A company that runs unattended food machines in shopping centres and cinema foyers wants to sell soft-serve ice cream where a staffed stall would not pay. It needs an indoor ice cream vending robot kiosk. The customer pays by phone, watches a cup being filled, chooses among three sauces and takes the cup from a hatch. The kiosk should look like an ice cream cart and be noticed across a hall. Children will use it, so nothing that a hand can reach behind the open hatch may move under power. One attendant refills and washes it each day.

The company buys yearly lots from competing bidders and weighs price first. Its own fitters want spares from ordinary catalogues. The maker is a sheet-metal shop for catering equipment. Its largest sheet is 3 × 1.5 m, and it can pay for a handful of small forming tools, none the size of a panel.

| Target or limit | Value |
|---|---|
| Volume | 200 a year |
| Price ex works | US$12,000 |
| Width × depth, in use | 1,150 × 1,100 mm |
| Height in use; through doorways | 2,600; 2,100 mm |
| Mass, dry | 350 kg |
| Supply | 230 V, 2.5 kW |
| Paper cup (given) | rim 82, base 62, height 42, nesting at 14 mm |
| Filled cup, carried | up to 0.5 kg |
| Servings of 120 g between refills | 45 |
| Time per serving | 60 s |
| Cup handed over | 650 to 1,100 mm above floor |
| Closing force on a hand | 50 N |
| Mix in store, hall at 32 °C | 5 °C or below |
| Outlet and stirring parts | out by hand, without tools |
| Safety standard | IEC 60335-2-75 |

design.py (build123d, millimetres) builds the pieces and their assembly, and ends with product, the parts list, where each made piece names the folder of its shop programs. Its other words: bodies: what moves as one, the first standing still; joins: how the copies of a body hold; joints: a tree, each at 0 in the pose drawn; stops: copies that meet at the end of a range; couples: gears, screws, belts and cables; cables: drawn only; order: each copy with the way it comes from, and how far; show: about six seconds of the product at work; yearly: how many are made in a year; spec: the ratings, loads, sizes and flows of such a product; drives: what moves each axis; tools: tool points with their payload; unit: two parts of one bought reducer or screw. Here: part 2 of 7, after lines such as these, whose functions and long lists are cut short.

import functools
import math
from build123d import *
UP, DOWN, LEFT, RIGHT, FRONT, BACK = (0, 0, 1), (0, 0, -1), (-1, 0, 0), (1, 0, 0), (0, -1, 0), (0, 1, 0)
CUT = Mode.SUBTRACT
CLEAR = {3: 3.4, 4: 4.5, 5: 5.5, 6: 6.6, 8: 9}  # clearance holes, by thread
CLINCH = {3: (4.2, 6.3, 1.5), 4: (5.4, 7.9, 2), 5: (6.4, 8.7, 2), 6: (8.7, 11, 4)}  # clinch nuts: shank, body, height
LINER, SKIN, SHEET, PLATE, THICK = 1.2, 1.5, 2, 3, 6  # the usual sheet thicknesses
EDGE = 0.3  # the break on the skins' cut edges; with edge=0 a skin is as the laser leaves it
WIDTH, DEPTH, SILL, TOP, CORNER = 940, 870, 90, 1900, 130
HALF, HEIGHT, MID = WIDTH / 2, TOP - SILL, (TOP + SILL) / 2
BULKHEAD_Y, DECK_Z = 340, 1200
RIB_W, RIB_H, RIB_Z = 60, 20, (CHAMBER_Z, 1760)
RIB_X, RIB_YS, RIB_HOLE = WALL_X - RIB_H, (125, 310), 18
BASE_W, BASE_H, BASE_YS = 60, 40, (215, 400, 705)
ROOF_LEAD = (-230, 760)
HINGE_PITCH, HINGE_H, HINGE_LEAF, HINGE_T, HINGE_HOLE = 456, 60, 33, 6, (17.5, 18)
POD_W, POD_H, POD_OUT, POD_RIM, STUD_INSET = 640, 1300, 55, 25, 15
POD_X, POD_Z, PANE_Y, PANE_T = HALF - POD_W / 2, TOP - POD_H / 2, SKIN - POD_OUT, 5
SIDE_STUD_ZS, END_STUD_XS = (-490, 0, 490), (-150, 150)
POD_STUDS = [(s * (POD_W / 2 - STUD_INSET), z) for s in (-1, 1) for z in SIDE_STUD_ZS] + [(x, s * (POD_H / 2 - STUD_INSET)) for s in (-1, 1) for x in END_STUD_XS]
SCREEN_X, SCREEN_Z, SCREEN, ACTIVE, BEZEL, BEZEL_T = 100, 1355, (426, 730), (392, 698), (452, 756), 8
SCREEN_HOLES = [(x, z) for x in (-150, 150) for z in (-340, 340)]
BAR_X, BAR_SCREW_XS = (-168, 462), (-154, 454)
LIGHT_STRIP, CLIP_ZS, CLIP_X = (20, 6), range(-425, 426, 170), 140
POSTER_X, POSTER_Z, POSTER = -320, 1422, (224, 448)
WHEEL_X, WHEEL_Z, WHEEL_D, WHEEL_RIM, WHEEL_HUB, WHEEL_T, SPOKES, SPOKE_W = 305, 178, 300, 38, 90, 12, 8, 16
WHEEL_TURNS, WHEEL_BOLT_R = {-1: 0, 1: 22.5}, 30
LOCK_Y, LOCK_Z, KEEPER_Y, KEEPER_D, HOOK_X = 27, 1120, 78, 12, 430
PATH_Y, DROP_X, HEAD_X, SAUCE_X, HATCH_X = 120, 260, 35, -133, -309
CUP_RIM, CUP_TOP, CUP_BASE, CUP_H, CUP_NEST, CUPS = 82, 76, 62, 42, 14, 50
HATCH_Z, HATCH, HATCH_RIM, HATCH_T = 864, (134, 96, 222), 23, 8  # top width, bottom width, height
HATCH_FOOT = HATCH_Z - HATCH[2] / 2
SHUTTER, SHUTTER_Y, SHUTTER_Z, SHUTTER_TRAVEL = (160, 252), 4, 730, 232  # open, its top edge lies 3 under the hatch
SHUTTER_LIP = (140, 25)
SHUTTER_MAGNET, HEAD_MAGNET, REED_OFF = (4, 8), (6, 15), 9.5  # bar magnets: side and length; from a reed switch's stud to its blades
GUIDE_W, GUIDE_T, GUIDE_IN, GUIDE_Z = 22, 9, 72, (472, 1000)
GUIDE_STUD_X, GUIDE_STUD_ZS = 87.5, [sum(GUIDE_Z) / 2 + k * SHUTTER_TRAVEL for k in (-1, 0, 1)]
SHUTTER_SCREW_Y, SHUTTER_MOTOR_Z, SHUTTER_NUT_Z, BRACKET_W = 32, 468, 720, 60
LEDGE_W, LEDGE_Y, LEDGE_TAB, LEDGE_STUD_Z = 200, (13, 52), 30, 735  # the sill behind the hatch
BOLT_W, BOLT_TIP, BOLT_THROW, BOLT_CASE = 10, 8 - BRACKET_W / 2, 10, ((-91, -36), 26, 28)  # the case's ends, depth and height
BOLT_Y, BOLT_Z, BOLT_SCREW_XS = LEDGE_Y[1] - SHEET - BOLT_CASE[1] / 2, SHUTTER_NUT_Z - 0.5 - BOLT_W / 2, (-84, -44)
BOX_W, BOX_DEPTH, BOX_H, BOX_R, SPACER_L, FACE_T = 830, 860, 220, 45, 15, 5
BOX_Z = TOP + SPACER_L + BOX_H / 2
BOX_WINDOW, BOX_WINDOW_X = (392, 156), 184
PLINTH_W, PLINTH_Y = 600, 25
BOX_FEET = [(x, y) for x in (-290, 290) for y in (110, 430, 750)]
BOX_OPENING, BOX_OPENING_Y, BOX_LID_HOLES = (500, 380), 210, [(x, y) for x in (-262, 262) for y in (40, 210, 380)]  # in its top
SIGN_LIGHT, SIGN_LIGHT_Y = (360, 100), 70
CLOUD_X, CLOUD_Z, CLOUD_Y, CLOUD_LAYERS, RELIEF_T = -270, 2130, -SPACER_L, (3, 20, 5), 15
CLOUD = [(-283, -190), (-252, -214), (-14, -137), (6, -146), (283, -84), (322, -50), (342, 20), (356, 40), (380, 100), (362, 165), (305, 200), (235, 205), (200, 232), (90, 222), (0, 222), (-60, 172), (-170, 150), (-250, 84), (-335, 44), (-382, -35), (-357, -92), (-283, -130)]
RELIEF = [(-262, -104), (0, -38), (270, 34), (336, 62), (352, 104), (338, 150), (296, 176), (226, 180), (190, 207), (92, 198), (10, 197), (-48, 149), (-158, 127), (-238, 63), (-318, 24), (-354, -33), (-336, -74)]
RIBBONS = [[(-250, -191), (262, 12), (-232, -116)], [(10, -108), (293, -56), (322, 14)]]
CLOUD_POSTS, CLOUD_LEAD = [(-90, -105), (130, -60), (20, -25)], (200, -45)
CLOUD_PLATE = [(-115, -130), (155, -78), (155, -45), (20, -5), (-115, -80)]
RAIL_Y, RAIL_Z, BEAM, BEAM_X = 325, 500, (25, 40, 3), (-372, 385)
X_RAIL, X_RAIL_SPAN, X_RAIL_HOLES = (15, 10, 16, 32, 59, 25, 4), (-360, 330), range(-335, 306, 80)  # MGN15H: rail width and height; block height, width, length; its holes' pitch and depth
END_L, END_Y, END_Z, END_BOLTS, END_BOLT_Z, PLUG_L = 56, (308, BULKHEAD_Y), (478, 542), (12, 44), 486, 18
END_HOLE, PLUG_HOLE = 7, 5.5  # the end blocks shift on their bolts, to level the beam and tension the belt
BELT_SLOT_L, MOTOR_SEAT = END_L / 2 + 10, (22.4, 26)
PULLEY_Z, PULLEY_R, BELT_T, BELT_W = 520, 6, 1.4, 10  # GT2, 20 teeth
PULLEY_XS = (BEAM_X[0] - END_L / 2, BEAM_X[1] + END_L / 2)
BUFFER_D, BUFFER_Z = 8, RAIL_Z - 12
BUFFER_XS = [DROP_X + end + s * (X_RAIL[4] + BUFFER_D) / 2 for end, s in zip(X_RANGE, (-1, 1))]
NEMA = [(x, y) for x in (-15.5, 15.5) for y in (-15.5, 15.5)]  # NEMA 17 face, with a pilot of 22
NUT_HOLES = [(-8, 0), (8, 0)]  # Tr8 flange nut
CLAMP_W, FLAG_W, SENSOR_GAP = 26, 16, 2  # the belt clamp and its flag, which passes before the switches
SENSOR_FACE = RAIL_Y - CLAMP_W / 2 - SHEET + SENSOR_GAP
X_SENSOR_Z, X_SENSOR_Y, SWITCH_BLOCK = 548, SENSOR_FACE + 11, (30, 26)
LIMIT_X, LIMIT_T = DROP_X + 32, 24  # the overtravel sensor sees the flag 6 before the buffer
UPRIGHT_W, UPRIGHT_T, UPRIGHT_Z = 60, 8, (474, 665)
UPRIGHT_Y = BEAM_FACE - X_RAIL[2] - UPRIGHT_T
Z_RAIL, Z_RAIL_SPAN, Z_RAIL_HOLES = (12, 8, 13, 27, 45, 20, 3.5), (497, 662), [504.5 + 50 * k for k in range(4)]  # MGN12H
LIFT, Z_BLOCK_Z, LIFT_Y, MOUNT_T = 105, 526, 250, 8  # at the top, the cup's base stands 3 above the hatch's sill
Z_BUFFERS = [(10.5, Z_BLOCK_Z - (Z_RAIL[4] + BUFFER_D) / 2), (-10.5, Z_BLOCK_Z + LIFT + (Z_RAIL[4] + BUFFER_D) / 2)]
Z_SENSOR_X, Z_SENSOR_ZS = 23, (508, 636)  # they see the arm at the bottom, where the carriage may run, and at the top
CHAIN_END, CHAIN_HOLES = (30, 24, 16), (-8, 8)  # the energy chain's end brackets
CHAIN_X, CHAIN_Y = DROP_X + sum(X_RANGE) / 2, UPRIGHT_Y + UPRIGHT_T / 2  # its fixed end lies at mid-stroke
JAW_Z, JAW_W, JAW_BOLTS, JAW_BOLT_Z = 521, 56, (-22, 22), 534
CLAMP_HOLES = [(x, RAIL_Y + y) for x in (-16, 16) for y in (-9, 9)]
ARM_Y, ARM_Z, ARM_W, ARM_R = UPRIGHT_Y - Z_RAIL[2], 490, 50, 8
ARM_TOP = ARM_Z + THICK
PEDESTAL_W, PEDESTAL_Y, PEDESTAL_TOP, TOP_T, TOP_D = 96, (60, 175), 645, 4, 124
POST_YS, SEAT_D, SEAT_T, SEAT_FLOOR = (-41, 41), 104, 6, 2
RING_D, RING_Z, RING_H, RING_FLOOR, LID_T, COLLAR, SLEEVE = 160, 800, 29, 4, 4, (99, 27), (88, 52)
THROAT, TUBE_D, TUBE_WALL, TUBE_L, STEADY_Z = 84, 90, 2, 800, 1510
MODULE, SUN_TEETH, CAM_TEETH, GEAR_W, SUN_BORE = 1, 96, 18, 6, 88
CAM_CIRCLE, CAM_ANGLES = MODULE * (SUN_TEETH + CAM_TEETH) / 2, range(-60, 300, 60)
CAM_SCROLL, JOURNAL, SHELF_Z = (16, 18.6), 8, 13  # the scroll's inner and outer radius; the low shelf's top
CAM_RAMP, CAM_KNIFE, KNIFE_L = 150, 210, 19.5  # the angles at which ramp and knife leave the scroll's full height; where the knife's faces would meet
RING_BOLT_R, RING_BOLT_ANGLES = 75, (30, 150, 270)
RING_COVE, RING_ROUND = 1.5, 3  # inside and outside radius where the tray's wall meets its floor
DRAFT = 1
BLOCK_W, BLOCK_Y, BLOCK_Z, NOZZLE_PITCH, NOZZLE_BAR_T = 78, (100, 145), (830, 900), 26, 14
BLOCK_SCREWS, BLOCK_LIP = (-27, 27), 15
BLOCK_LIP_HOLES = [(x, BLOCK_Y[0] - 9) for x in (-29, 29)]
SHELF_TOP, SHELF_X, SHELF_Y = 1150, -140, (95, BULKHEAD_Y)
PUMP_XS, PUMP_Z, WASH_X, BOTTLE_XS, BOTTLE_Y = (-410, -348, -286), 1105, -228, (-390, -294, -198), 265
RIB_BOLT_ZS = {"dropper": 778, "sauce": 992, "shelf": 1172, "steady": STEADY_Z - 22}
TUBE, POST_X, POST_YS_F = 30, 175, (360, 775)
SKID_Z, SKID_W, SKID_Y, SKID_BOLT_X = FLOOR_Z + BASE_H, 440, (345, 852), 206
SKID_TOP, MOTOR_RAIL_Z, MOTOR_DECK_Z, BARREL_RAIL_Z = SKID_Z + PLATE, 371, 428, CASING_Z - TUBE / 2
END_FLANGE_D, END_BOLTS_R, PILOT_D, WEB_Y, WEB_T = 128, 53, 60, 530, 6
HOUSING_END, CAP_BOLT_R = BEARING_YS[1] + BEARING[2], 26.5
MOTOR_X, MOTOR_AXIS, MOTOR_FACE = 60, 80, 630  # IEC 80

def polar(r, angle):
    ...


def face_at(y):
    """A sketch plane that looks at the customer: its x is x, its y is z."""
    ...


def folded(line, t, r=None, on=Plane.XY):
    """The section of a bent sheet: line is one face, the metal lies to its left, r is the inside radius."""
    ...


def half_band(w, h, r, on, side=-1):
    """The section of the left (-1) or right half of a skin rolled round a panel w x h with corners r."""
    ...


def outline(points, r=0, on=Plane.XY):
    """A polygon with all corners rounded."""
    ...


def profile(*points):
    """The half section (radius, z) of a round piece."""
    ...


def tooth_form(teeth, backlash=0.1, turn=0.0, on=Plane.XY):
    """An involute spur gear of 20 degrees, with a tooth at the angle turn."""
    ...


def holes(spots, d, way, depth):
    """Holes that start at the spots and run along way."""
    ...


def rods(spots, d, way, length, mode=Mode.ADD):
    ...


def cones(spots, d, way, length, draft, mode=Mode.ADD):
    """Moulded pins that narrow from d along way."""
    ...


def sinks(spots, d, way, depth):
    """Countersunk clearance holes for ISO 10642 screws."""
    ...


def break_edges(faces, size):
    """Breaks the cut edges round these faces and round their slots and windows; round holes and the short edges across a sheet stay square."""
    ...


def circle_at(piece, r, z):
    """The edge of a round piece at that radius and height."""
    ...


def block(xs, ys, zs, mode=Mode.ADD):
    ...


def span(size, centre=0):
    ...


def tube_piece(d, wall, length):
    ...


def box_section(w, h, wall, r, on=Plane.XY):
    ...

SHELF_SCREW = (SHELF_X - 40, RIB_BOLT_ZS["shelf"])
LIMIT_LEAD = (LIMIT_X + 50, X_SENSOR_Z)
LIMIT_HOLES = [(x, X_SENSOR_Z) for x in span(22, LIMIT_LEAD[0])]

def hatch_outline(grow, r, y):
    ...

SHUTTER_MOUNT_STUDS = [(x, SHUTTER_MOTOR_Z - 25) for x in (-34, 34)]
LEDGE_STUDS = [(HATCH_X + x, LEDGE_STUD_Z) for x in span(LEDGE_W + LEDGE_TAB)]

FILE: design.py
def make_screen_bar():
    with BuildPart() as piece:
        extrude(folded([(16, 25), (0, 25), (0, -25), (16, -25)], SHEET, on=Plane.YZ.offset(BAR_X[0])), BAR_X[1] - BAR_X[0], RIGHT)
        holes([(SCREEN_X + x, 0, 0) for x, z in SCREEN_HOLES if z > 0], 7.5, BACK, SHEET)
        holes([(x, 0, 0) for x in BAR_SCREW_XS], CLINCH[5][0], BACK, SHEET)
    return piece.part


def hinge_leaf(side):
    """A leaf of a surface hinge; the pin is the z axis. The fixed leaf (1) has the outer knuckles and the pin."""
    knuckles = [(-HINGE_H / 2, 14.8), (HINGE_H / 2 - 14.8, 14.8)] if side > 0 else [(-15, 30)]
    with BuildPart() as piece:
        with BuildSketch(Plane.YZ):
            with Locations((side * (HINGE_LEAF + 6) / 2, 0)):
                RectangleRounded(HINGE_LEAF - 6, HINGE_H, 3)
        extrude(amount=HINGE_T)
        for z, high in knuckles:
            rods([(0, 0, z)], 11.5, UP, high)
            block((0, 5.5), (0, side * 10), (z, z + high))
        rods([(0, 0, -20)], 5, UP, 40) if side > 0 else holes([(0, 0, -20)], 5.1, UP, 40)
        sinks([(0, side * HINGE_HOLE[0], s * HINGE_HOLE[1]) for s in (-1, 1)], 5, RIGHT, HINGE_T)
    return piece.part


def make_lock_body():
    """Quarter-turn lock; its flange stands on z = 0, and its flats keep it from turning in the door."""
    with BuildPart() as piece:
        revolve(profile((7.05, -33), (11, -33), (11, 0), (15, 0), (14, 4), (8.05, 4), (8.05, -2), (7.05, -2)), Axis.Z)
        for s in (-1, 1):
            block((s * 10, s * 12), span(22), (-33, 0), CUT)
    return piece.part


def make_lock_barrel():
    seat = HOOK_X + PLATE - HALF
    with BuildPart() as piece:
        revolve(profile((0, seat), (9, seat), (9, -33.1), (7, -33.1), (7, -1.9), (8, -1.9), (8, 30), (0, 30)), Axis.Z)
        with BuildSketch(Plane.XY.offset(20)):
            SlotOverall(75, 13, rotation=90)  # the T-handle, not the key, draws the door in
        extrude(amount=10)
        block(span(8), span(8), (seat - PLATE + 0.2, seat))
        block(span(8), span(2), (25, 30), CUT)  # keyway
        holes([(0, 0, seat - PLATE)], 6, UP, 12)
    return piece.part


def make_lock_hook():
    """Its x runs from the lock to the keeper, round which the hook closes."""
    far, r = KEEPER_Y - LOCK_Y + KEEPER_D / 2, KEEPER_D / 2
    near = far - KEEPER_D - 3
    with BuildPart() as piece:
        with BuildSketch():
            Circle(far + 10)
            add(outline([(-12, -14), (80, -14), (80, 18), (-12, 18)], 6), mode=Mode.INTERSECT)
            add(outline([(near, r), (far, r), (far, -3), (far + 2, -15), (near - 2, -15)], 1), mode=CUT)  # the ramp draws the door in, and the flat behind it holds
            Rectangle(8.2, 8.2, mode=CUT)
        extrude(amount=PLATE)
    return piece.part


def make_switch_target():
    with BuildPart() as piece:
        block((-28, 0), (0, PLATE), span(30))
    return piece.part


def make_pod_wall():
    with BuildPart() as piece:
        extrude(half_band(POD_W, POD_H, CORNER, face_at(0)), POD_OUT - SKIN, FRONT)
    return piece.part


def make_pod_rim(edge=EDGE):
    with BuildPart() as piece:
        with BuildSketch(face_at(0)):
            RectangleRounded(POD_W, POD_H, CORNER)
            RectangleRounded(POD_W - 2 * POD_RIM, POD_H - 2 * POD_RIM, CORNER - POD_RIM, mode=CUT)
        extrude(amount=SKIN, dir=FRONT)
        break_edges(piece.faces().sort_by(Axis.Y)[:1], edge)
    return piece.part


def make_window_pane():
    with BuildPart() as piece:
        with BuildSketch(face_at(0)):
            RectangleRounded(POD_W - 10, POD_H - 10, CORNER - 5)
            with Locations((SCREEN_X - POD_X, SCREEN_Z - POD_Z)):
                RectangleRounded(SCREEN[0] + 5, SCREEN[1] + 5, 4, mode=CUT)
            with Locations(*POD_STUDS):
                Circle(4.75, mode=CUT)  # room for the acrylic to grow
        extrude(amount=PANE_T, dir=BACK)
    return piece.part


def clamp_strip(spots):
    with BuildPart() as piece:
        with BuildSketch():
            RectangleRounded(spots[-1] - spots[0] + 40, 16, 3)
            with Locations(*[(x, 0) for x in spots]):
                Circle(3.25, mode=CUT)
        extrude(amount=SHEET)
    return piece.part


def make_long_clamp_strip():
    return clamp_strip(SIDE_STUD_ZS)


def make_short_clamp_strip():
    return clamp_strip(END_STUD_XS)


def make_pod_spacer():
    return tube_piece(10, 2, -PANE_Y - PANE_T - SHEET)


def make_light_strip():
    wide, inset = LIGHT_STRIP[0], SKIN + LIGHT_STRIP[1]
    with BuildPart() as piece:
        with BuildSketch(face_at(0)):
            RectangleRounded(POD_W - 2 * SKIN, POD_H - 2 * SKIN, CORNER - SKIN)
            RectangleRounded(POD_W - 2 * inset, POD_H - 2 * inset, CORNER - inset, mode=CUT)
        extrude(amount=wide, dir=BACK)
    return piece.part


def make_strip_clip():
    wide, high = LIGHT_STRIP
    with BuildPart() as piece:
        extrude(folded([(3, high), (wide + 1, high), (wide + 1, 0), (wide + 15, 0)], 1, on=Plane.YZ), 5, both=True)
    return piece.part


def make_touchscreen():
    with BuildPart() as piece:
        block(span(SCREEN[0]), (PANE_Y + 0.5, SKIN), span(SCREEN[1]))
        block(span(200), (SKIN, 18), span(300))  # its sockets face down
        holes([(x, SKIN, z) for x, z in SCREEN_HOLES], 6, FRONT, 12)
    return piece.part


def make_screen_bezel():
    with BuildPart() as piece:
        with BuildSketch():
            RectangleRounded(*BEZEL, 10)
            RectangleRounded(*ACTIVE, 4, mode=CUT)
        extrude(amount=BEZEL_T)
        with BuildSketch(Plane.XY.offset(BEZEL_T)):
            RectangleRounded(ACTIVE[0] + 24, ACTIVE[1] + 24, 6)
        extrude(amount=-3, mode=CUT)
    return piece.part


def make_hatch_bezel():
    with BuildPart() as piece:
        extrude(hatch_outline(HATCH_RIM, 34, 0), HATCH_T, FRONT)
        extrude(hatch_outline(0, 12, 0), HATCH_T, FRONT, mode=CUT)
    return piece.part


def make_instruction_panel():
    with BuildPart() as piece:
        with BuildSketch(face_at(0)):
            RectangleRounded(*POSTER, 14)
        extrude(amount=2, dir=FRONT)
    return piece.part


def make_cart_ornament():
    with BuildPart() as piece:
        with BuildSketch(face_at(0)):
            Circle(WHEEL_D / 2)
            Circle(WHEEL_D / 2 - WHEEL_RIM, mode=CUT)
            Circle(WHEEL_HUB / 2)
            with PolarLocations(WHEEL_D / 4, SPOKES):
                Rectangle(WHEEL_D / 2 - WHEEL_RIM, SPOKE_W)
        extrude(amount=WHEEL_T, dir=FRONT)
        holes([(a, 0, b) for a, b in (polar(WHEEL_BOLT_R, 90 + 120 * k) for k in range(3))], 3, FRONT, 9)
    return piece.part


# ---------------------------------------------------------------- hatch shutter (origin: on the floor, under the hatch's middle)

SHUTTER_BOLTS = [(x, SHUTTER_Z + 12) for x in (-22, 22)]
MAGNET_Z = GUIDE_STUD_ZS[1]
GUIDE_ENDS = (SHUTTER_Z - SHUTTER_TRAVEL - BUFFER_D / 2, SHUTTER_Z + SHUTTER[1] + BUFFER_D / 2)


def make_shutter():
    with BuildPart() as piece:
        with BuildSketch(face_at(SHUTTER_Y)):
            with Locations((0, SHUTTER_Z + SHUTTER[1] / 2)):
                RectangleRounded(*SHUTTER, 2)
        extrude(amount=4, dir=BACK)
        holes([(x, SHUTTER_Y, z) for x, z in SHUTTER_BOLTS], 4, BACK, 4)
    return piece.part


def make_shutter_lip():
    """It thickens the shutter's closing edge."""
    with BuildPart() as piece:
        with BuildSketch(face_at(SHUTTER_Y)):
            with Locations((0, SHUTTER_Z + SHUTTER[1] - SHUTTER_LIP[1] / 2)):
                RectangleRounded(*SHUTTER_LIP, 2)
        extrude(amount=SKIN, dir=FRONT)
    return piece.part


def make_shutter_guide():
    """A grooved strip; the groove's mouth is x = 0. It is alike at both ends and on both faces."""
    long = GUIDE_Z[1] - GUIDE_Z[0]
    with BuildPart() as piece:
        with BuildSketch():
            Rectangle(GUIDE_W, GUIDE_T, align=(Align.MIN, Align.CENTER))
            Rectangle(SHUTTER[0] / 2 + 0.5 - GUIDE_IN, 5, align=(Align.MIN, Align.CENTER), mode=CUT)
        extrude(amount=long / 2, both=True)
        holes([(GUIDE_STUD_X - GUIDE_IN, -GUIDE_T / 2, z - sum(GUIDE_Z) / 2) for z in GUIDE_STUD_ZS], 5.5, BACK, GUIDE_T)
    return piece.part


def make_shutter_bracket():
    with BuildPart() as piece:
        extrude(folded([(SHUTTER_Y + 4, SHUTTER_Z + 20), (SHUTTER_Y + 4, SHUTTER_NUT_Z), (SHUTTER_SCREW_Y + 14, SHUTTER_NUT_Z)], SHEET, on=Plane.YZ), BRACKET_W / 2, both=True)
        holes([(x, SHUTTER_Y + 4, z) for x, z in SHUTTER_BOLTS], CLINCH[3][0], BACK, SHEET)
        holes([(0, SHUTTER_SCREW_Y, SHUTTER_NUT_Z)], 10.5, UP, SHEET)
        holes([(x, SHUTTER_SCREW_Y + y, SHUTTER_NUT_Z) for x, y in NUT_HOLES], CLEAR[3], UP, SHEET)
    return piece.part


def make_shutter_motor_mount():
    top = SHUTTER_MOTOR_Z + SHEET
    with BuildPart() as piece:
        extrude(folded([(SHUTTER_SCREW_Y + 22, top), (SKIN, top), (SKIN, top - 42)], SHEET, on=Plane.YZ), 44, both=True)
        holes([(0, SHUTTER_SCREW_Y, top)], 22.4, DOWN, SHEET)
        holes([(x, SHUTTER_SCREW_Y + y, top) for x, y in NEMA], CLEAR[3], DOWN, SHEET)
        holes([(x, SKIN, z) for x, z in SHUTTER_MOUNT_STUDS], 5.5, BACK, SHEET)
    return piece.part


def make_shutter_stop():
    """A self-adhesive rubber block."""
    with BuildPart() as piece:
        block(span(120), (0, 6), span(BUFFER_D))
    return piece.part


def make_reed_switch():
    """Its lug sits under a nut, and its blades lie along z. The shutter's magnet gives them 8 mT and the head's 6 mT; 6 off its place, either lets go."""
    with BuildPart() as piece:
        block(span(10, -REED_OFF), (0, 7), span(28))
        block((-4.5, 5.5), (0, SHEET), span(12))
        holes([(0, 0, 0)], CLEAR[4], BACK, SHEET)
    return piece.part


def make_hatch_sill():
    """It bridges the door behind the shutter, keeps drips off the lead screw, and carries the shutter's lock."""
    front, back = LEDGE_Y
    with BuildPart() as piece:
        extrude(folded([(back, BOLT_Z - 18), (back, HATCH_FOOT), (front, HATCH_FOOT)], SHEET, on=Plane.YZ), LEDGE_W / 2, both=True)
        for side in (LEFT, RIGHT):
            extrude(folded([(back - 6, HATCH_FOOT), (SKIN, HATCH_FOOT), (SKIN, LEDGE_STUD_Z - 27)], SHEET, on=Plane.YZ.offset(side[0] * LEDGE_W / 2)), LEDGE_TAB, side)
        holes([(x - HATCH_X, SKIN, z) for x, z in LEDGE_STUDS], 5.5, BACK, SHEET)
        holes([(x, back, BOLT_Z) for x in BOLT_SCREW_XS], CLEAR[4], FRONT, SHEET)
    return piece.part


BOLT_COLLAR = (BOLT_CASE[0][1] - 20, BOLT_CASE[0][1] - 6)


def make_shutter_lock():
    """A solenoid draws the bolt back; without power a spring holds it under the shutter's bracket."""
    xs, deep, high = BOLT_CASE
    with BuildPart() as piece:
        block(xs, span(deep, BOLT_Y), span(high, BOLT_Z))
        block((BOLT_COLLAR[1], xs[1]), span(BOLT_W + 0.2, BOLT_Y), span(BOLT_W + 0.2, BOLT_Z), CUT)
        block((BOLT_COLLAR[0] - BOLT_THROW, BOLT_COLLAR[1]), span(BOLT_W + 4.2, BOLT_Y), span(BOLT_W + 4.2, BOLT_Z), CUT)
        holes([(x, BOLT_Y + deep / 2, BOLT_Z) for x in BOLT_SCREW_XS], 4, FRONT, 5.5)
    return piece.part


def make_shutter_bolt():
    with BuildPart() as piece:
        block((BOLT_COLLAR[1], BOLT_TIP), span(BOLT_W, BOLT_Y), span(BOLT_W, BOLT_Z))
        block(BOLT_COLLAR, span(BOLT_W + 4, BOLT_Y), span(BOLT_W + 4, BOLT_Z))
    return piece.part


# ---------------------------------------------------------------- light box (origin: the middle of its face) and cloud sign

CLOUD_BOLTS = [(CLOUD_X + x, CLOUD_Z + z) for x, z in CLOUD_POSTS]
CLOUD_WAY = (CLOUD_X + CLOUD_LEAD[0], CLOUD_Z + CLOUD_LEAD[1])


def box_wall(side):
    with BuildPart() as piece:
        extrude(half_band(BOX_W, BOX_H, BOX_R, face_at(SHEET), side), BOX_DEPTH - SHEET - SKIN, BACK)
        with BuildSketch(Plane.XY.offset(BOX_H / 2)):
            with Locations((0, BOX_OPENING_Y)):
                RectangleRounded(*BOX_OPENING, 10)
        extrude(amount=-SKIN, mode=CUT)
        holes([(x, y, BOX_H / 2) for x, y in BOX_LID_HOLES if x * side > 0], CLINCH[4][0], DOWN, SKIN)
        holes([(x, y, -BOX_H / 2) for x, y in BOX_FEET if x * side > 0], 6.5, UP, SKIN)
        if side < 0:
            holes([(*ROOF_LEAD, -BOX_H / 2)], 24, UP, SKIN)
    return piece.part


def make_left_box_wall():
    return box_wall(-1)


def make_right_box_wall():
    return box_wall(1)


def make_front_box_face(edge=EDGE):
    with BuildPart() as piece:
        with BuildSketch(face_at(0)):
            RectangleRounded(BOX_W, BOX_H, BOX_R)
            with Locations((BOX_WINDOW_X, 0)):
                RectangleRounded(*BOX_WINDOW, 16, mode=CUT)
            with Locations(*[(x, z - BOX_Z) for x, z in CLOUD_BOLTS]):
                Circle(3, mode=CUT)
            with Locations((CLOUD_WAY[0], CLOUD_WAY[1] - BOX_Z)):
                Circle(6, mode=CUT)
        extrude(amount=SHEET, dir=BACK)
        break_edges(piece.faces().sort_by(Axis.Y)[:1], edge)
    return piece.part


def make_front_box_window():
    """It is bonded on behind the face."""
    with BuildPart() as piece:
        with BuildSketch(face_at(0)):
            RectangleRounded(BOX_WINDOW[0] + 24, BOX_WINDOW[1] + 24, 28)
        extrude(amount=FACE_T, dir=BACK)
    return piece.part


def make_box_back(edge=EDGE):
    with BuildPart() as piece:
        with BuildSketch(face_at(BOX_DEPTH)):
            RectangleRounded(BOX_W, BOX_H, BOX_R)
        extrude(amount=SKIN, dir=FRONT)
        break_edges(piece.faces().sort_by(Axis.Y)[-1:], edge)
    return piece.part


def make_box_lid(edge=EDGE):
    """Under it lie the window's lamp and the nuts of the cloud sign, which travels apart."""
    with BuildPart() as piece:
        with BuildSketch():
            with Locations((0, BOX_OPENING_Y)):
                RectangleRounded(BOX_OPENING[0] + 50, BOX_OPENING[1] + 30, 12)
            with Locations(*BOX_LID_HOLES):
                Circle(2.75, mode=CUT)
        extrude(amount=SKIN)
        break_edges(piece.faces().sort_by(Axis.Z)[-1:], edge)
    return piece.part


def make_lamp_carrier():
    low = SKIN - BOX_H / 2
    with BuildPart() as piece:
        extrude(folded([(SIGN_LIGHT_Y, BOX_WINDOW[1] / 2), (SIGN_LIGHT_Y, low), (SIGN_LIGHT_Y + 25, low)], SKIN, on=Plane.YZ), SIGN_LIGHT[0] / 2, both=True)
    return piece.part


def make_box_plinth():
    """It hides the gap under the box, and clears the door by 3."""
    low = -BOX_H / 2
    with BuildPart() as piece:
        extrude(folded([(PLINTH_Y + 20, low), (PLINTH_Y, low), (PLINTH_Y, low - SPACER_L + 3)], SKIN, on=Plane.YZ), PLINTH_W / 2, both=True)
    return piece.part


def make_cloud_plate():
    """Its studs pass through the sign's back and the box's face, so the acrylic is clamped between metal."""
    with BuildPart() as piece:
        extrude(outline(CLOUD_PLATE, 8, face_at(0)), SKIN, FRONT)
        holes([(x, 0, z) for x, z in CLOUD_POSTS], 5, FRONT, SKIN)
    return piece.part


def cloud_layer(t, hollow=False):
    with BuildPart() as piece:
        extrude(outline(CLOUD, 22, face_at(0)), t, FRONT)
        if hollow:
            extrude(outline(CLOUD_ROOM, 20, face_at(0)), t, FRONT, mode=CUT)
    return piece.part


CLOUD_ROOM = [(-250, -190), (-10, -118), (278, -66), (322, 24), (360, 100), (298, 182), (0, 203), (-164, 132), (-324, 28), (-360, -36), (-268, -118)]


def make_cloud_back():
    with BuildPart() as piece:
        extrude(outline(CLOUD, 22, face_at(0)), CLOUD_LAYERS[0], FRONT)
        holes([(x, 0, z) for x, z in CLOUD_POSTS], 6.5, FRONT, CLOUD_LAYERS[0])
        holes([(CLOUD_LEAD[0], 0, CLOUD_LEAD[1])], 9, FRONT, CLOUD_LAYERS[0])
    return piece.part


def make_cloud_wall():
    return cloud_layer(CLOUD_LAYERS[1], hollow=True)


def make_cloud_face():
    return cloud_layer(CLOUD_LAYERS[2])


def relief(points, r):
    with BuildPart() as piece:
        extrude(outline(points, r, face_at(0)), RELIEF_T, FRONT)
    return piece.part


def make_cloud_relief():
    return relief(RELIEF, 18)


def make_long_ribbon():
    return relief(RIBBONS[0], 2)


def make_short_ribbon():
    return relief(RIBBONS[1], 2)


def make_sign_spacer():
    with BuildPart() as piece:
        revolve(profile((2.75, 0), (11.5, 0), (12, 0.5), (12, SPACER_L - 0.5), (11.5, SPACER_L), (2.75, SPACER_L)), Axis.Z)
    return piece.part


# ---------------------------------------------------------------- carriage axis

def make_beam():
    with BuildPart() as piece:
        extrude(box_section(*BEAM, 1, Plane.YZ.offset(BEAM_X[0])), BEAM_X[1] - BEAM_X[0], RIGHT)
        holes([(x, -BEAM[0] / 2, 0) for x in X_RAIL_HOLES] + [(x, -BEAM[0] / 2, BUFFER_Z - RAIL_Z) for x in BUFFER_XS], 3, BACK, BEAM[2])
        holes([(x, 0, -BEAM[1] / 2) for x in (BEAM_X[0] + PLUG_L / 2, BEAM_X[1] - PLUG_L / 2)], PLUG_HOLE, UP, BEAM[2])
    return piece.part


def end_block(side):
    """Plugs into the beam's left (-1) or right end, which is x = 0. The left one takes the motor, the right one the idler."""
    axle, low = side * END_L / 2, RAIL_Z - BEAM[1] / 2 + BEAM[2] + 0.2
    with BuildPart() as piece:
        block((0, side * END_L), END_Y, END_Z)
        fillet(piece.edges().filter_by(Axis.Y).group_by(Axis.X)[0 if side < 0 else -1], 6)
        block((0, -side * (PLUG_L - 2)), span(BEAM[0] - 2 * BEAM[2] - 0.4, RAIL_Y), (low, low + 14))
        holes([(-side * PLUG_L / 2, RAIL_Y, low)], 4, UP, 14)
        with BuildSketch(Plane.YZ):
            with Locations((RAIL_Y, PULLEY_Z)):
                RectangleRounded(13.8, 24, 5.5)
        extrude(amount=side * BELT_SLOT_L, mode=CUT)
        holes([(side * x, END_Y[0], END_BOLT_Z) for x in END_BOLTS], END_HOLE, BACK, END_Y[1] - END_Y[0])
        if side < 0:
            holes([(axle, END_Y[0], PULLEY_Z)], MOTOR_SEAT[0], BACK, MOTOR_SEAT[1])
            holes([(axle + x, END_Y[0], PULLEY_Z + z) for x, z in NEMA], CLEAR[3], BACK, MOTOR_SEAT[1])
            holes([(axle + x, END_Y[1], PULLEY_Z + z) for x, z in NEMA], 6.5, FRONT, 6)
        else:
            holes([(axle, END_Y[1], PULLEY_Z)], 5.2, FRONT, 30.2)  # the bulkhead shuts the pin in
    return piece.part


def make_motor_end_block():
    return end_block(-1)


def make_idler_end_block():
    return end_block(1)


def make_carriage_rotor():
    with BuildPart() as piece:
        rods([(0, 0, 2)], 8, DOWN, 45.8)
        rods([(0, 0, 2)], 5, UP, 22)
        block((2, 3), span(5), (4, 24), CUT)
    return piece.part


def make_drive_pulley():
    with BuildPart() as piece:
        revolve(profile((2.5, 3), (8, 3), (8, 11.5), (PULLEY_R, 11.5), (PULLEY_R, 22.5), (8, 22.5), (8, 23.5), (2.5, 23.5)), Axis.Z)
        holes([(0, 0, 7)], 3, RIGHT, 8)
    return piece.part


def make_idler_pulley():
    with BuildPart() as piece:
        revolve(profile((2.53, -6.5), (8, -6.5), (8, -5.5), (PULLEY_R, -5.5), (PULLEY_R, 5.5), (8, 5.5), (8, 6.5), (2.53, 6.5)), Axis.Z)
    return piece.part


def make_toothed_belt():
    # An open length whose two ends meet under the belt clamp; drawn closed and without teeth
    with BuildPart() as piece:
        with BuildSketch(Plane.XZ):
            SlotCenterToCenter(PULLEY_XS[1] - PULLEY_XS[0], 2 * (PULLEY_R + BELT_T))
            SlotCenterToCenter(PULLEY_XS[1] - PULLEY_XS[0], 2 * PULLEY_R, mode=CUT)
        extrude(amount=BELT_W / 2, both=True)
    return piece.part


def make_overtravel_sensor():
    """Its head, at x = 0, stands clear of the bulkhead and looks forward at the carriage's flag."""
    face, middle = SENSOR_FACE - BULKHEAD_Y, LIMIT_LEAD[0] - LIMIT_X
    with BuildPart() as piece:
        block(span(48, middle), (-LIMIT_T, 0), span(20))
        block(span(18), (face, face + 14), span(14))
        rods([(0, face + 9, 0)], 8, RIGHT, middle)
        holes([(x - LIMIT_X, 0, 0) for x, z in LIMIT_HOLES], CLEAR[3], FRONT, LIMIT_T)
    return piece.part


def make_switch_block():
    """It holds a home switch out over the belt, and its bore keeps the lead off the edge of the bulkhead's wider hole."""
    long = BULKHEAD_Y - X_SENSOR_Y
    with BuildPart() as piece:
        block(span(SWITCH_BLOCK[0]), span(SWITCH_BLOCK[1]), (0, long))
        holes([(x, 0, 0) for x in span(16)], CLEAR[3], UP, long)
        holes([(0, 0, 0)], 4, UP, long)
    return piece.part


def make_light_sensor():
    with BuildPart() as piece:
        block(span(28), span(20), (0, 11))
        rods([(0, y, 11) for y in span(9)], 6, UP, 1)
        holes([(x, 0, 0) for x in span(16)], CLEAR[3], UP, 11)
        holes([(x, 0, 11) for x in span(16)], 6, DOWN, 4)
    return piece.part


# ---------------------------------------------------------------- carriage and lift (x = 0 is the cup's axis)

MOUNT_BOLTS = [(x, UPRIGHT_Y + UPRIGHT_T / 2) for x in (-18, 18)]
X_BLOCK_HOLES = [(x, z) for x in span(X_RAIL[5]) for z in span(X_RAIL[5], RAIL_Z)]
Z_BLOCK_HOLES = [(x, z) for x in span(Z_RAIL[5]) for z in span(Z_RAIL[5], Z_BLOCK_Z)]
Z_SENSOR_HOLES = [(Z_SENSOR_X, z) for middle in Z_SENSOR_ZS for z in span(16, middle)]
BELT_Z = PULLEY_Z + PULLEY_R


def make_upright():
    with BuildPart() as piece:
        with BuildSketch(face_at(UPRIGHT_Y)):
            with Locations((0, sum(UPRIGHT_Z) / 2)):
                RectangleRounded(UPRIGHT_W, UPRIGHT_Z[1] - UPRIGHT_Z[0], 3)
        extrude(amount=UPRIGHT_T, dir=BACK)
        holes([(x, UPRIGHT_Y, z) for x, z in X_BLOCK_HOLES], CLEAR[3], BACK, UPRIGHT_T)
        holes([(x, UPRIGHT_Y, z) for x, z in X_BLOCK_HOLES], 6, BACK, 3.5)
        holes([(x, UPRIGHT_Y, JAW_BOLT_Z) for x in JAW_BOLTS], CLEAR[4], BACK, UPRIGHT_T)
        tapped = [(0, z) for z in Z_RAIL_HOLES] + Z_BUFFERS + Z_SENSOR_HOLES
        holes([(x, UPRIGHT_Y, z) for x, z in tapped], 3, BACK, UPRIGHT_T)
        holes([(x, y, UPRIGHT_Z[1]) for x, y in MOUNT_BOLTS], 4, DOWN, 11)
        holes([(x, CHAIN_Y, UPRIGHT_Z[0]) for x in CHAIN_HOLES], 3, UP, 9)
    return piece.part


def make_chain_end():
    """The energy chain clips into it."""
    long, wide, high = CHAIN_END
    with BuildPart() as piece:
        block(span(long), span(wide), (0, high))
        block(span(long), span(wide - 6), (SHEET, high), CUT)
        holes([(x, 0, 0) for x in CHAIN_HOLES], CLEAR[3], UP, SHEET)
    return piece.part


def make_belt_jaw():
    back = UPRIGHT_Y + UPRIGHT_T
    with BuildPart() as piece:
        block(span(JAW_W), (back, RAIL_Y + 13), (JAW_Z, BELT_Z))
        block(span(JAW_W), (back, back + 10), (JAW_Z, JAW_BOLT_Z + 6))
        holes([(x, y, BELT_Z) for x, y in CLAMP_HOLES], 3, DOWN, BELT_Z - JAW_Z)
        holes([(x, back, JAW_BOLT_Z) for x in JAW_BOLTS], 4, BACK, 10)
    return piece.part


def make_belt_clamp():
    """Its upturned tab is the steel flag that the home switches and the overtravel sensor see."""
    flag, top = SENSOR_FACE - SENSOR_GAP - SHEET - RAIL_Y, X_SENSOR_Z + FLAG_W / 2 - BELT_Z - BELT_T
    with BuildPart() as piece:
        with BuildSketch():
            RectangleRounded(JAW_W, CLAMP_W, 2)
        extrude(amount=SHEET)
        extrude(folded([(flag, top), (flag, 0), (0, 0)], SHEET, on=Plane.YZ), FLAG_W / 2, both=True)
        holes([(x, y - RAIL_Y, 0) for x, y in CLAMP_HOLES], CLEAR[3], UP, SHEET)
    return piece.part


def make_lift_motor_mount():
    front, back = LIFT_Y - 23, UPRIGHT_Y + UPRIGHT_T + 2
    with BuildPart() as piece:
        with BuildSketch():
            with Locations((0, (front + back) / 2)):
                RectangleRounded(50, back - front, 4)
        extrude(amount=MOUNT_T)
        holes([(0, LIFT_Y, 0)], 22.5, UP, MOUNT_T)
        holes([(x, LIFT_Y + y, 0) for x, y in NEMA], CLEAR[3], UP, MOUNT_T)
        holes([(x, y, 0) for x, y in MOUNT_BOLTS], 5, UP, MOUNT_T)  # room to line the screw up with its nut
    return piece.part


def make_lift_arm():
    half = PEDESTAL_W / 2
    with BuildPart() as piece:
        extrude(folded([(PEDESTAL_Y[0], ARM_Z), (ARM_Y, ARM_Z), (ARM_Y, Z_BLOCK_Z + 19)], THICK, ARM_R, Plane.YZ), ARM_W / 2, both=True)
        extrude(outline([(-half, PEDESTAL_Y[0]), (half, PEDESTAL_Y[0]), (half, PEDESTAL_Y[1] + 10), (20, LIFT_Y + 8), (-20, LIFT_Y + 8), (-half, PEDESTAL_Y[1] + 10)], 6, Plane.XY.offset(ARM_Z)), THICK, UP)
        holes([(0, LIFT_Y, ARM_Z)], 10.5, UP, THICK)
        holes([(x, LIFT_Y + y, ARM_Z) for x, y in NUT_HOLES], 3.2, UP, THICK)
        holes([(0, PATH_Y + y, ARM_Z) for y in POST_YS], CLEAR[4], UP, THICK)
        holes([(x, ARM_Y, z) for x, z in Z_BLOCK_HOLES], CLEAR[3], FRONT, THICK)
    return piece.part


def make_pedestal_post():
    long = PEDESTAL_TOP - ARM_TOP
    with BuildPart() as piece:
        rods([(0, 0, 0)], 12, UP, long)
        chamfer(piece.edges(), 0.5)
        holes([(0, 0, 0)], 4, UP, 12)
        holes([(0, 0, long)], 4, DOWN, 12)
    return piece.part


def make_pedestal_cover():
    half, low = PEDESTAL_W / 2, ARM_TOP + 0.5
    with BuildPart() as piece:
        extrude(folded([(-half, PEDESTAL_Y[1]), (-half, PEDESTAL_Y[0]), (half, PEDESTAL_Y[0]), (half, PEDESTAL_Y[1])], PLATE, on=Plane.XY.offset(low)), PEDESTAL_TOP - low, UP)
        with BuildSketch(Plane.YZ):
            with Locations((PATH_Y + 10, PEDESTAL_TOP - 26)):
                SlotOverall(64, 14)
        extrude(amount=half, both=True, mode=CUT)
    return piece.part


def make_pedestal_top():
    with BuildPart() as piece:
        with BuildSketch():
            Circle(TOP_D / 2)
            with Locations((0, sum(PEDESTAL_Y) / 2 - PATH_Y)):
                RectangleRounded(PEDESTAL_W, PEDESTAL_Y[1] - PEDESTAL_Y[0], 6)
            with Locations((0, PEDESTAL_Y[0] - PATH_Y - 5)):
                Rectangle(TOP_D, 10, mode=CUT)
            with Locations(*[(0, y) for y in POST_YS]):
                Circle(2.5, mode=CUT)
        extrude(amount=TOP_T)
    return piece.part


def make_cup_seat():
    r = CUP_BASE / 2 + 1.5
    with BuildPart() as piece:
        revolve(profile((12, 0), (SEAT_D / 2, 0), (SEAT_D / 2, SEAT_T - 1), (SEAT_D / 2 - 1, SEAT_T), (r + 2, SEAT_T), (r, SEAT_FLOOR), (12, SEAT_FLOOR)), Axis.Z)
        sinks([(0, y, SEAT_T) for y in POST_YS], 4, DOWN, SEAT_T)
    return piece.part

def cups(count):
    """Nested paper cups; z = 0 is the lowest one's base."""
    lip = CUP_H - 2.5
    outside = [(0, 0), (CUP_BASE / 2, 0)]
    for z in range(0, count * CUP_NEST, CUP_NEST):
        outside += [(CUP_TOP / 2, z + lip), (CUP_RIM / 2, z + lip), (CUP_RIM / 2, z + CUP_H), (CUP_TOP / 2 - 1.5, z + CUP_H)]
    with BuildPart() as piece:
        revolve(profile(*outside[:-1], (CUP_TOP / 2 - 0.4, z + CUP_H), (CUP_BASE / 2 - 0.8, z + 1), (0, z + 1)), Axis.Z)
    return piece.part


# ---------------------------------------------------------------- cup dropper (origin: on the stack's axis, under the ring)

CAM_SPOTS = [polar(CAM_CIRCLE, a) for a in CAM_ANGLES]
RING_BOLTS = [polar(RING_BOLT_R, a) for a in RING_BOLT_ANGLES]
DROP_MOTOR_HOLES = [(CAM_SPOTS[0][0] + a, CAM_SPOTS[0][1] + b) for a, b in (polar(8.5, CAM_ANGLES[0] + s * 90) for s in (-1, 1))]
GEAR_Z = RING_FLOOR + 0.2


def wall_arm(d, bore):
    """A ring of d on an arm that reaches the right wall's front rib."""
    reach, middle = RIB_X - DROP_X, RIB_YS[0] - PATH_Y
    with BuildPart() as piece:
        extrude(folded([(reach, -38), (reach, 0), (0, 0)], PLATE, on=face_at(middle)), RIB_W / 2, both=True)
        rods([(0, 0, 0)], d, DOWN, PLATE)
        holes([(0, 0, 0)], bore, DOWN, PLATE)
        holes([(reach, middle + s * RIB_HOLE, -22) for s in (-1, 1)], 6, LEFT, PLATE)
    return piece.part


def make_dropper_bracket():
    with BuildPart() as piece:
        add(wall_arm(RING_D + 4, SLEEVE[0] + 1))
        holes([(*CAM_SPOTS[0], 0)], 29, DOWN, PLATE)
        holes([(x, y, 0) for x, y in RING_BOLTS], CLEAR[3], DOWN, PLATE)
    return piece.part


def make_dropper_gusset():
    reach = RIB_X - DROP_X - PLATE
    with BuildPart() as piece:
        extrude(outline([(82, -PLATE), (82, -PLATE - 3), (reach, -34), (reach, -2 * PLATE - 1), (reach - PLATE - 1, -PLATE)], on=face_at(0)), PLATE, BACK)
    return piece.part


def make_tube_steady():
    return wall_arm(TUBE_D + 30, TUBE_D + 2.5)


def make_dropper_housing():
    """A drafted tray for ring gear and cams, with a sleeve that guides the falling cup."""
    r, rim, spigot, top = THROAT / 2, RING_D / 2, SUN_BORE / 2 - 0.2, GEAR_Z + GEAR_W + 0.2
    with BuildPart() as piece:
        revolve(profile((r - 0.4, -SLEEVE[1]), (SLEEVE[0] / 2 - 0.5, -SLEEVE[1]), (SLEEVE[0] / 2 + 0.2, 0), (rim, 0), (rim - 0.5, RING_H), (rim - 3.2, RING_H), (rim - 3.6, RING_FLOOR),
                        (spigot, RING_FLOOR), (spigot - 0.1, top), (r + 0.3, top)), Axis.Z)
        fillet(circle_at(piece, rim - 3.6, RING_FLOOR), RING_COVE)
        fillet(circle_at(piece, rim, 0), RING_ROUND)
        cones([(x, y, RING_FLOOR) for x, y in RING_BOLTS], 8.6, UP, RING_H - RING_FLOOR, DRAFT)
        cones([(x, y, RING_H) for x, y in RING_BOLTS], 4.2, DOWN, RING_H, 0.6, CUT)
        holes([(x, y, 0) for x, y in CAM_SPOTS], JOURNAL + 0.4, UP, RING_FLOOR)
        sinks([(x, y, RING_FLOOR) for x, y in DROP_MOTOR_HOLES], 3, DOWN, RING_FLOOR)
    return piece.part


def make_dropper_lid():
    seat, top = TUBE_D / 2 + 0.6, LID_T + COLLAR[1]
    with BuildPart() as piece:
        revolve(profile((THROAT / 2, 0), (RING_D / 2, 0), (RING_D / 2, LID_T - 2), (RING_D / 2 - 2, LID_T), (COLLAR[0] / 2, LID_T), (COLLAR[0] / 2 - 0.5, top), (seat + 1.2, top), (seat + 0.4, top - 2),
                        (seat, LID_T), (THROAT / 2 + 1, LID_T), (THROAT / 2, LID_T - 2)), Axis.Z)
        fillet(circle_at(piece, COLLAR[0] / 2, LID_T), LID_T / 2)
        cones([(*polar(SUN_BORE / 2 + 1.5, a), 0) for a in RING_BOLT_ANGLES], 4, DOWN, RING_H - GEAR_Z - GEAR_W - 0.2, DRAFT)  # these keep the ring gear down
        holes([(x, y, 0) for x, y in RING_BOLTS], 3.8, UP, LID_T)
        holes([(x, y, 0) for x, y in CAM_SPOTS], JOURNAL + 0.4, UP, LID_T - 1.2)
    return piece.part


def make_ring_gear():
    with BuildPart() as piece:
        extrude(tooth_form(SUN_TEETH), GEAR_W, UP)
        holes([(0, 0, 0)], SUN_BORE, UP, GEAR_W)
    return piece.part


CAM_LOW, CAM_HIGH = SHELF_Z - 2, SHELF_Z + CUP_NEST
SCROLL = [(CAM_SCROLL[0], CAM_LOW), (CAM_SCROLL[1], CAM_LOW), (CAM_SCROLL[1], SHELF_Z), (CAM_SCROLL[1] - 0.2, CAM_HIGH), (CAM_SCROLL[0] + 0.2, CAM_HIGH), (CAM_SCROLL[0], SHELF_Z)]


def radial(angle):
    """The upright plane that holds the radius at that angle."""
    return Plane.XZ.rotated((0, 0, angle))


def across(angle):
    """The upright plane square to that radius; its x runs round anticlockwise."""
    return Plane.YZ.rotated((0, 0, angle))


def cam_knife():
    """A quarter of the scroll, 1 thick at its tip and 16 at its root."""
    with BuildPart() as knife:
        revolve(outline(SCROLL, on=radial(CAM_KNIFE)), Axis.Z, 90)
        extrude(outline([(0, CAM_LOW), (KNIFE_L, (CAM_LOW + CAM_HIGH) / 2), (0, CAM_HIGH)], on=across(CAM_KNIFE)), CAM_SCROLL[1] + 1, both=True, mode=Mode.INTERSECT)
    return knife.part


def make_cup_cam():
    """Its -x side faces the stack, which rests on top of the scroll. In one turn the ramp lets the stack down on to the low shelf; the knife
    enters between the two lowest rims (at any nesting from 8 to 18), the shelf ends, and the knife's wedge forces the bottom cup off."""
    top, hub, floor, reach = RING_H + LID_T - 1.6, JOURNAL / 2, GEAR_Z + 2.3, CAM_SCROLL[1] + 1
    with BuildPart() as piece:
        revolve(outline([(hub, CAM_LOW), *SCROLL[1:], (hub, SHELF_Z)], on=radial(CAM_RAMP - 180)), Axis.Z, CAM_KNIFE - CAM_RAMP + 180)
        extrude(outline([(0, CAM_HIGH), (1 - CAM_SCROLL[0], SHELF_Z), (-reach, SHELF_Z), (-reach, CAM_HIGH)], on=across(CAM_RAMP)), reach, both=True, mode=CUT)
        with Locations(Rot(0, 0, CAM_RAMP)):
            block((-reach, 0), (-reach, 0), (SHELF_Z, CAM_HIGH), CUT)
        add(cam_knife())
        rods([(0, 0, CAM_LOW)], 22, UP, SHELF_Z - CAM_LOW)
        extrude(tooth_form(CAM_TEETH, 0.2, 180 / CAM_TEETH, Plane.XY.offset(GEAR_Z)), CAM_LOW - GEAR_Z, UP)
        rods([(0, 0, 0.2)], JOURNAL, UP, top - 0.2)
        revolve(profile((hub + 0.3, floor), (5.8, floor), (6, SHELF_Z), (hub + 0.2, SHELF_Z)), Axis.Z, mode=CUT)
        cones([(0, 0, SHELF_Z)], JOURNAL + 0.4, UP, CAM_HIGH - SHELF_Z, 0.7)
        cones([(0, 0, top)], 4, DOWN, top - SHELF_Z, DRAFT, CUT)
        cones([(0, 0, 0)], 4.25, UP, CAM_LOW, 0.5, CUT)
        block((1.6, 2.6), span(3.2), (0.2, CAM_LOW))  # the flat for the motor's D shaft
    return piece.part


def make_dropper_motor():
    with BuildPart() as piece:
        rods([(0, 0, 0)], 25, DOWN, 21)
        rods([(0, 0, -21)], 24, DOWN, 31)
        holes([(0, 0, 0)], 4.1, DOWN, 12)
        holes([(0, y, 0) for y in span(17)], 3, DOWN, 6)
    return piece.part


def make_dropper_shaft():
    with BuildPart() as piece:
        rods([(0, 0, -11.8)], 4, UP, 22)
        block((1.5, 3), span(4), (0.1, 11), CUT)
    return piece.part


def make_cup_tube():
    return tube_piece(TUBE_D, TUBE_WALL, TUBE_L)


# ---------------------------------------------------------------- sauces

NOZZLE_XS = [SAUCE_X + k * NOZZLE_PITCH for k in (-1, 0, 1)]
NOZZLE_BORE, NOZZLE_GROOVES = 4, [(1.25, 2.5, 6.2), (NOZZLE_BAR_T + 6, 6, 5.6), (-8, 2.5, 10.5)]  # the thread's relief, the hose's seat and the ring round the tip: place, width, root
DUCT_X = (-204, -138)


def make_sauce_bracket():
    """Its arm crosses above the hatch, and is cranked down to the sauce block beside it."""
    foot, top, crank, (front, back), relief = BLOCK_Z[1] + SHEET, RIB_BOLT_ZS["sauce"] + 24, DUCT_X[0], span(RIB_W, RIB_YS[0]), 2 * SHEET + 0.5
    with BuildPart() as piece:
        extrude(folded([(SAUCE_X + BLOCK_W / 2 + 3, foot), (crank, foot), (crank, top), (-RIB_X, top), (-RIB_X, top - 38)], SHEET, on=face_at(back)), back - front - relief, FRONT)
        extrude(folded([(back, top), (front, top), (front, top - 40)], SHEET, on=Plane.YZ.offset(relief - RIB_X)), RIB_X + crank - relief - 12, RIGHT)
        extrude(outline([(front + relief, foot + 10), (front + relief, top - 12), (front - 15, top - 12), (front - 15, foot + 62)], on=Plane.YZ.offset(crank)), SHEET, LEFT)
        block((SAUCE_X - BLOCK_W / 2, SAUCE_X + BLOCK_W / 2 + 3), (BLOCK_Y[0] - BLOCK_LIP, BLOCK_Y[0]), (BLOCK_Z[1], foot))
        holes([(SAUCE_X + x, y, foot) for x, y in BLOCK_LIP_HOLES], CLEAR[3], DOWN, SHEET)
        with BuildSketch(Plane.XY.offset(foot)):
            with Locations((SAUCE_X - 14, PATH_Y + 2)):
                RectangleRounded(84, 24, 8)  # the sauce hoses pass here
        extrude(amount=-SHEET, mode=CUT)
        holes([(-RIB_X, RIB_YS[0] + s * RIB_HOLE, RIB_BOLT_ZS["sauce"]) for s in (-1, 1)], 6, RIGHT, SHEET)
    return piece.part


def make_sauce_cover():
    half, (front, back), (low, top), relief = BLOCK_W / 2, BLOCK_Y, BLOCK_Z, 2 * SKIN + 0.5
    with BuildPart() as piece:
        extrude(folded([(-half, back), (-half, front), (half, front), (half, back)], SKIN, on=Plane.XY.offset(low)), top - low - relief, UP)
        extrude(folded([(front + SKIN, low), (front + SKIN, top), (front - BLOCK_LIP, top)], SKIN, on=Plane.YZ), half - relief, both=True)
        holes([(x, front, low + NOZZLE_BAR_T / 2) for x in BLOCK_SCREWS], CLEAR[4], BACK, SKIN)
        holes([(x, y, top) for x, y in BLOCK_LIP_HOLES], CLEAR[3], DOWN, SKIN)
    return piece.part


def make_nozzle_bar():
    front = BLOCK_Y[0] + SKIN - PATH_Y
    with BuildPart() as piece:
        with BuildSketch():
            RectangleRounded(BLOCK_W - 2 * SKIN - 1, -2 * front, 3)
        extrude(amount=NOZZLE_BAR_T)
        holes([(x - SAUCE_X, 0, 0) for x in NOZZLE_XS], 8, UP, NOZZLE_BAR_T)
        holes([(x, front, NOZZLE_BAR_T / 2) for x in BLOCK_SCREWS], 4, BACK, 12)
    return piece.part


def make_sauce_nozzle():
    """It screws into the bar by hand (M8) and has a barb for the hose."""
    top, bore, barb = NOZZLE_BAR_T, NOZZLE_BORE / 2, 3.15
    with BuildPart() as piece:
        revolve(profile((bore, -16), (5, -16), (6, -15), (6, 0), (4, 0), (4, top - 1), (barb, top), (barb, top + 11), (2.6, top + 14), (bore, top + 14)), Axis.Z)
        for z, width, root in NOZZLE_GROOVES:
            low, high = span(width, z)
            revolve(profile((root / 2, low), (6, low), (6, high), (root / 2, high)), Axis.Z, mode=CUT)
    return piece.part


def make_hose_guard():
    """Welded into the bracket's crank, it hides the hoses and stiffens the corner."""
    (left, right), low, nip = DUCT_X, BLOCK_Z[1] + SHEET, SHEET + 1
    with BuildPart() as piece:
        extrude(outline([(left, low + nip), (left + nip, low), (right, low), (right, low + 110), (left, low + 110)], 1, face_at(BLOCK_Y[0] + 4)), SKIN, BACK)
    return piece.part


SHELF_BOLTS = [y + s * RIB_HOLE for y in RIB_YS[:2] for s in (-1, 1)]


def make_sauce_shelf():
    low, lip, relief = SHELF_TOP - SHEET, RIB_BOLT_ZS["shelf"] + 15, 2 * SHEET + 0.5
    with BuildPart() as piece:
        extrude(folded([(-RIB_X, lip), (-RIB_X, low), (SHELF_X, low)], SHEET, on=face_at(SHELF_Y[0] + relief)), SHELF_Y[1] - SHELF_Y[0] - 2 * relief, BACK)
        extrude(folded([(SHELF_Y[0] + SHEET, PUMP_Z - 35), (SHELF_Y[0] + SHEET, low), (SHELF_Y[1], low), (SHELF_Y[1], lip)], SHEET, on=Plane.YZ.offset(SHELF_X)), RIB_X + SHELF_X - relief, LEFT)
        holes([(-RIB_X, y, RIB_BOLT_ZS["shelf"]) for y in SHELF_BOLTS], 6, RIGHT, SHEET)
        holes([(SHELF_SCREW[0], SHELF_Y[1], SHELF_SCREW[1])], 7, FRONT, SHEET)
        holes([(x, SHELF_Y[0], PUMP_Z) for x in PUMP_XS], 31, BACK, SHEET)
        holes([(x + a, SHELF_Y[0], PUMP_Z) for x in PUMP_XS for a in span(48)], CLINCH[3][0], BACK, SHEET)
        holes([(WASH_X, SHELF_Y[0], PUMP_Z)], 22.4, BACK, SHEET)
    return piece.part


def make_sauce_pump():
    """Peristaltic pump: its flange stands on z = 0, the motor lies behind; inlet at +y, outlet at -y."""
    with BuildPart() as piece:
        with BuildSketch():
            SlotOverall(58, 36)
        extrude(amount=3)
        rods([(0, 0, 3)], 38, UP, 20)
        rods([(0, -28, 13)], 6, BACK, 56)
        rods([(0, 0, 0)], 29, DOWN, 48)
        holes([(x, 0, 0) for x in span(48)], CLEAR[3], UP, 3)
    return piece.part


def make_sauce_bottle():
    with BuildPart() as piece:
        revolve(profile((0, 0), (42, 0), (45, 4), (45, 180), (22, 205), (22, 225), (3, 225), (3, 8), (4, 8), (4, 223), (20, 223), (20, 204), (43.5, 179), (43.5, 4), (0, 2)), Axis.Z)
    return piece.part


def make_stop_button():
    with BuildPart() as piece:
        revolve(profile((0, -40), (9, -40), (9, -16), (11, -16), (11, 0), (14, 0), (14, 5), (8, 5), (8, 14), (20, 14), (19, 22), (12, 26), (0, 27)), Axis.Z)
    return piece.part


def make_wash_switch():
    with BuildPart() as piece:
        revolve(profile((0, -40), (9, -40), (9, -16), (11, -16), (11, 0), (14, 0), (14, 8), (10, 14), (0, 14)), Axis.Z)
        block(span(2), span(8), (9, 14), CUT)  # keyway
    return piece.part


# ---------------------------------------------------------------- freezer chassis (x = 0 is the barrel's axis)

SIDE_RAIL_ZS = (MOTOR_RAIL_Z, BARREL_RAIL_Z, DECK_Z - SHEET - TUBE / 2)
CROSS_RAILS = [(POST_YS_F[0], SIDE_RAIL_ZS[0]), (POST_YS_F[0], BARREL_RAIL_Z), (POST_YS_F[1], BARREL_RAIL_Z), (POST_YS_F[1], SIDE_RAIL_ZS[2])]
SKID_BOLTS = [(s * SKID_BOLT_X, y) for s in (-1, 1) for y in BASE_YS[1:]]
END_BOLT_SPOTS = [polar(END_BOLTS_R, 45 + 90 * k) for k in range(4)]
CAP_BOLTS = [polar(CAP_BOLT_R, 120 * k) for k in range(3)]
MOTOR_Z = MOTOR_DECK_Z + MOTOR_AXIS


def chassis_tube(length):
    with BuildPart() as piece:
        extrude(box_section(TUBE, TUBE, 2, 3), length / 2, both=True)
        holes([(0, 0, length / 2 - 40)], 4.5, FRONT, TUBE / 2)  # vent for welding
    return piece.part


def make_chassis_post():
    return chassis_tube(DECK_Z - SHEET - SKID_TOP)


def make_chassis_side_tube():
    return chassis_tube(POST_YS_F[1] - POST_YS_F[0] - TUBE)


def make_chassis_cross_tube():
    return chassis_tube(2 * POST_X - TUBE)
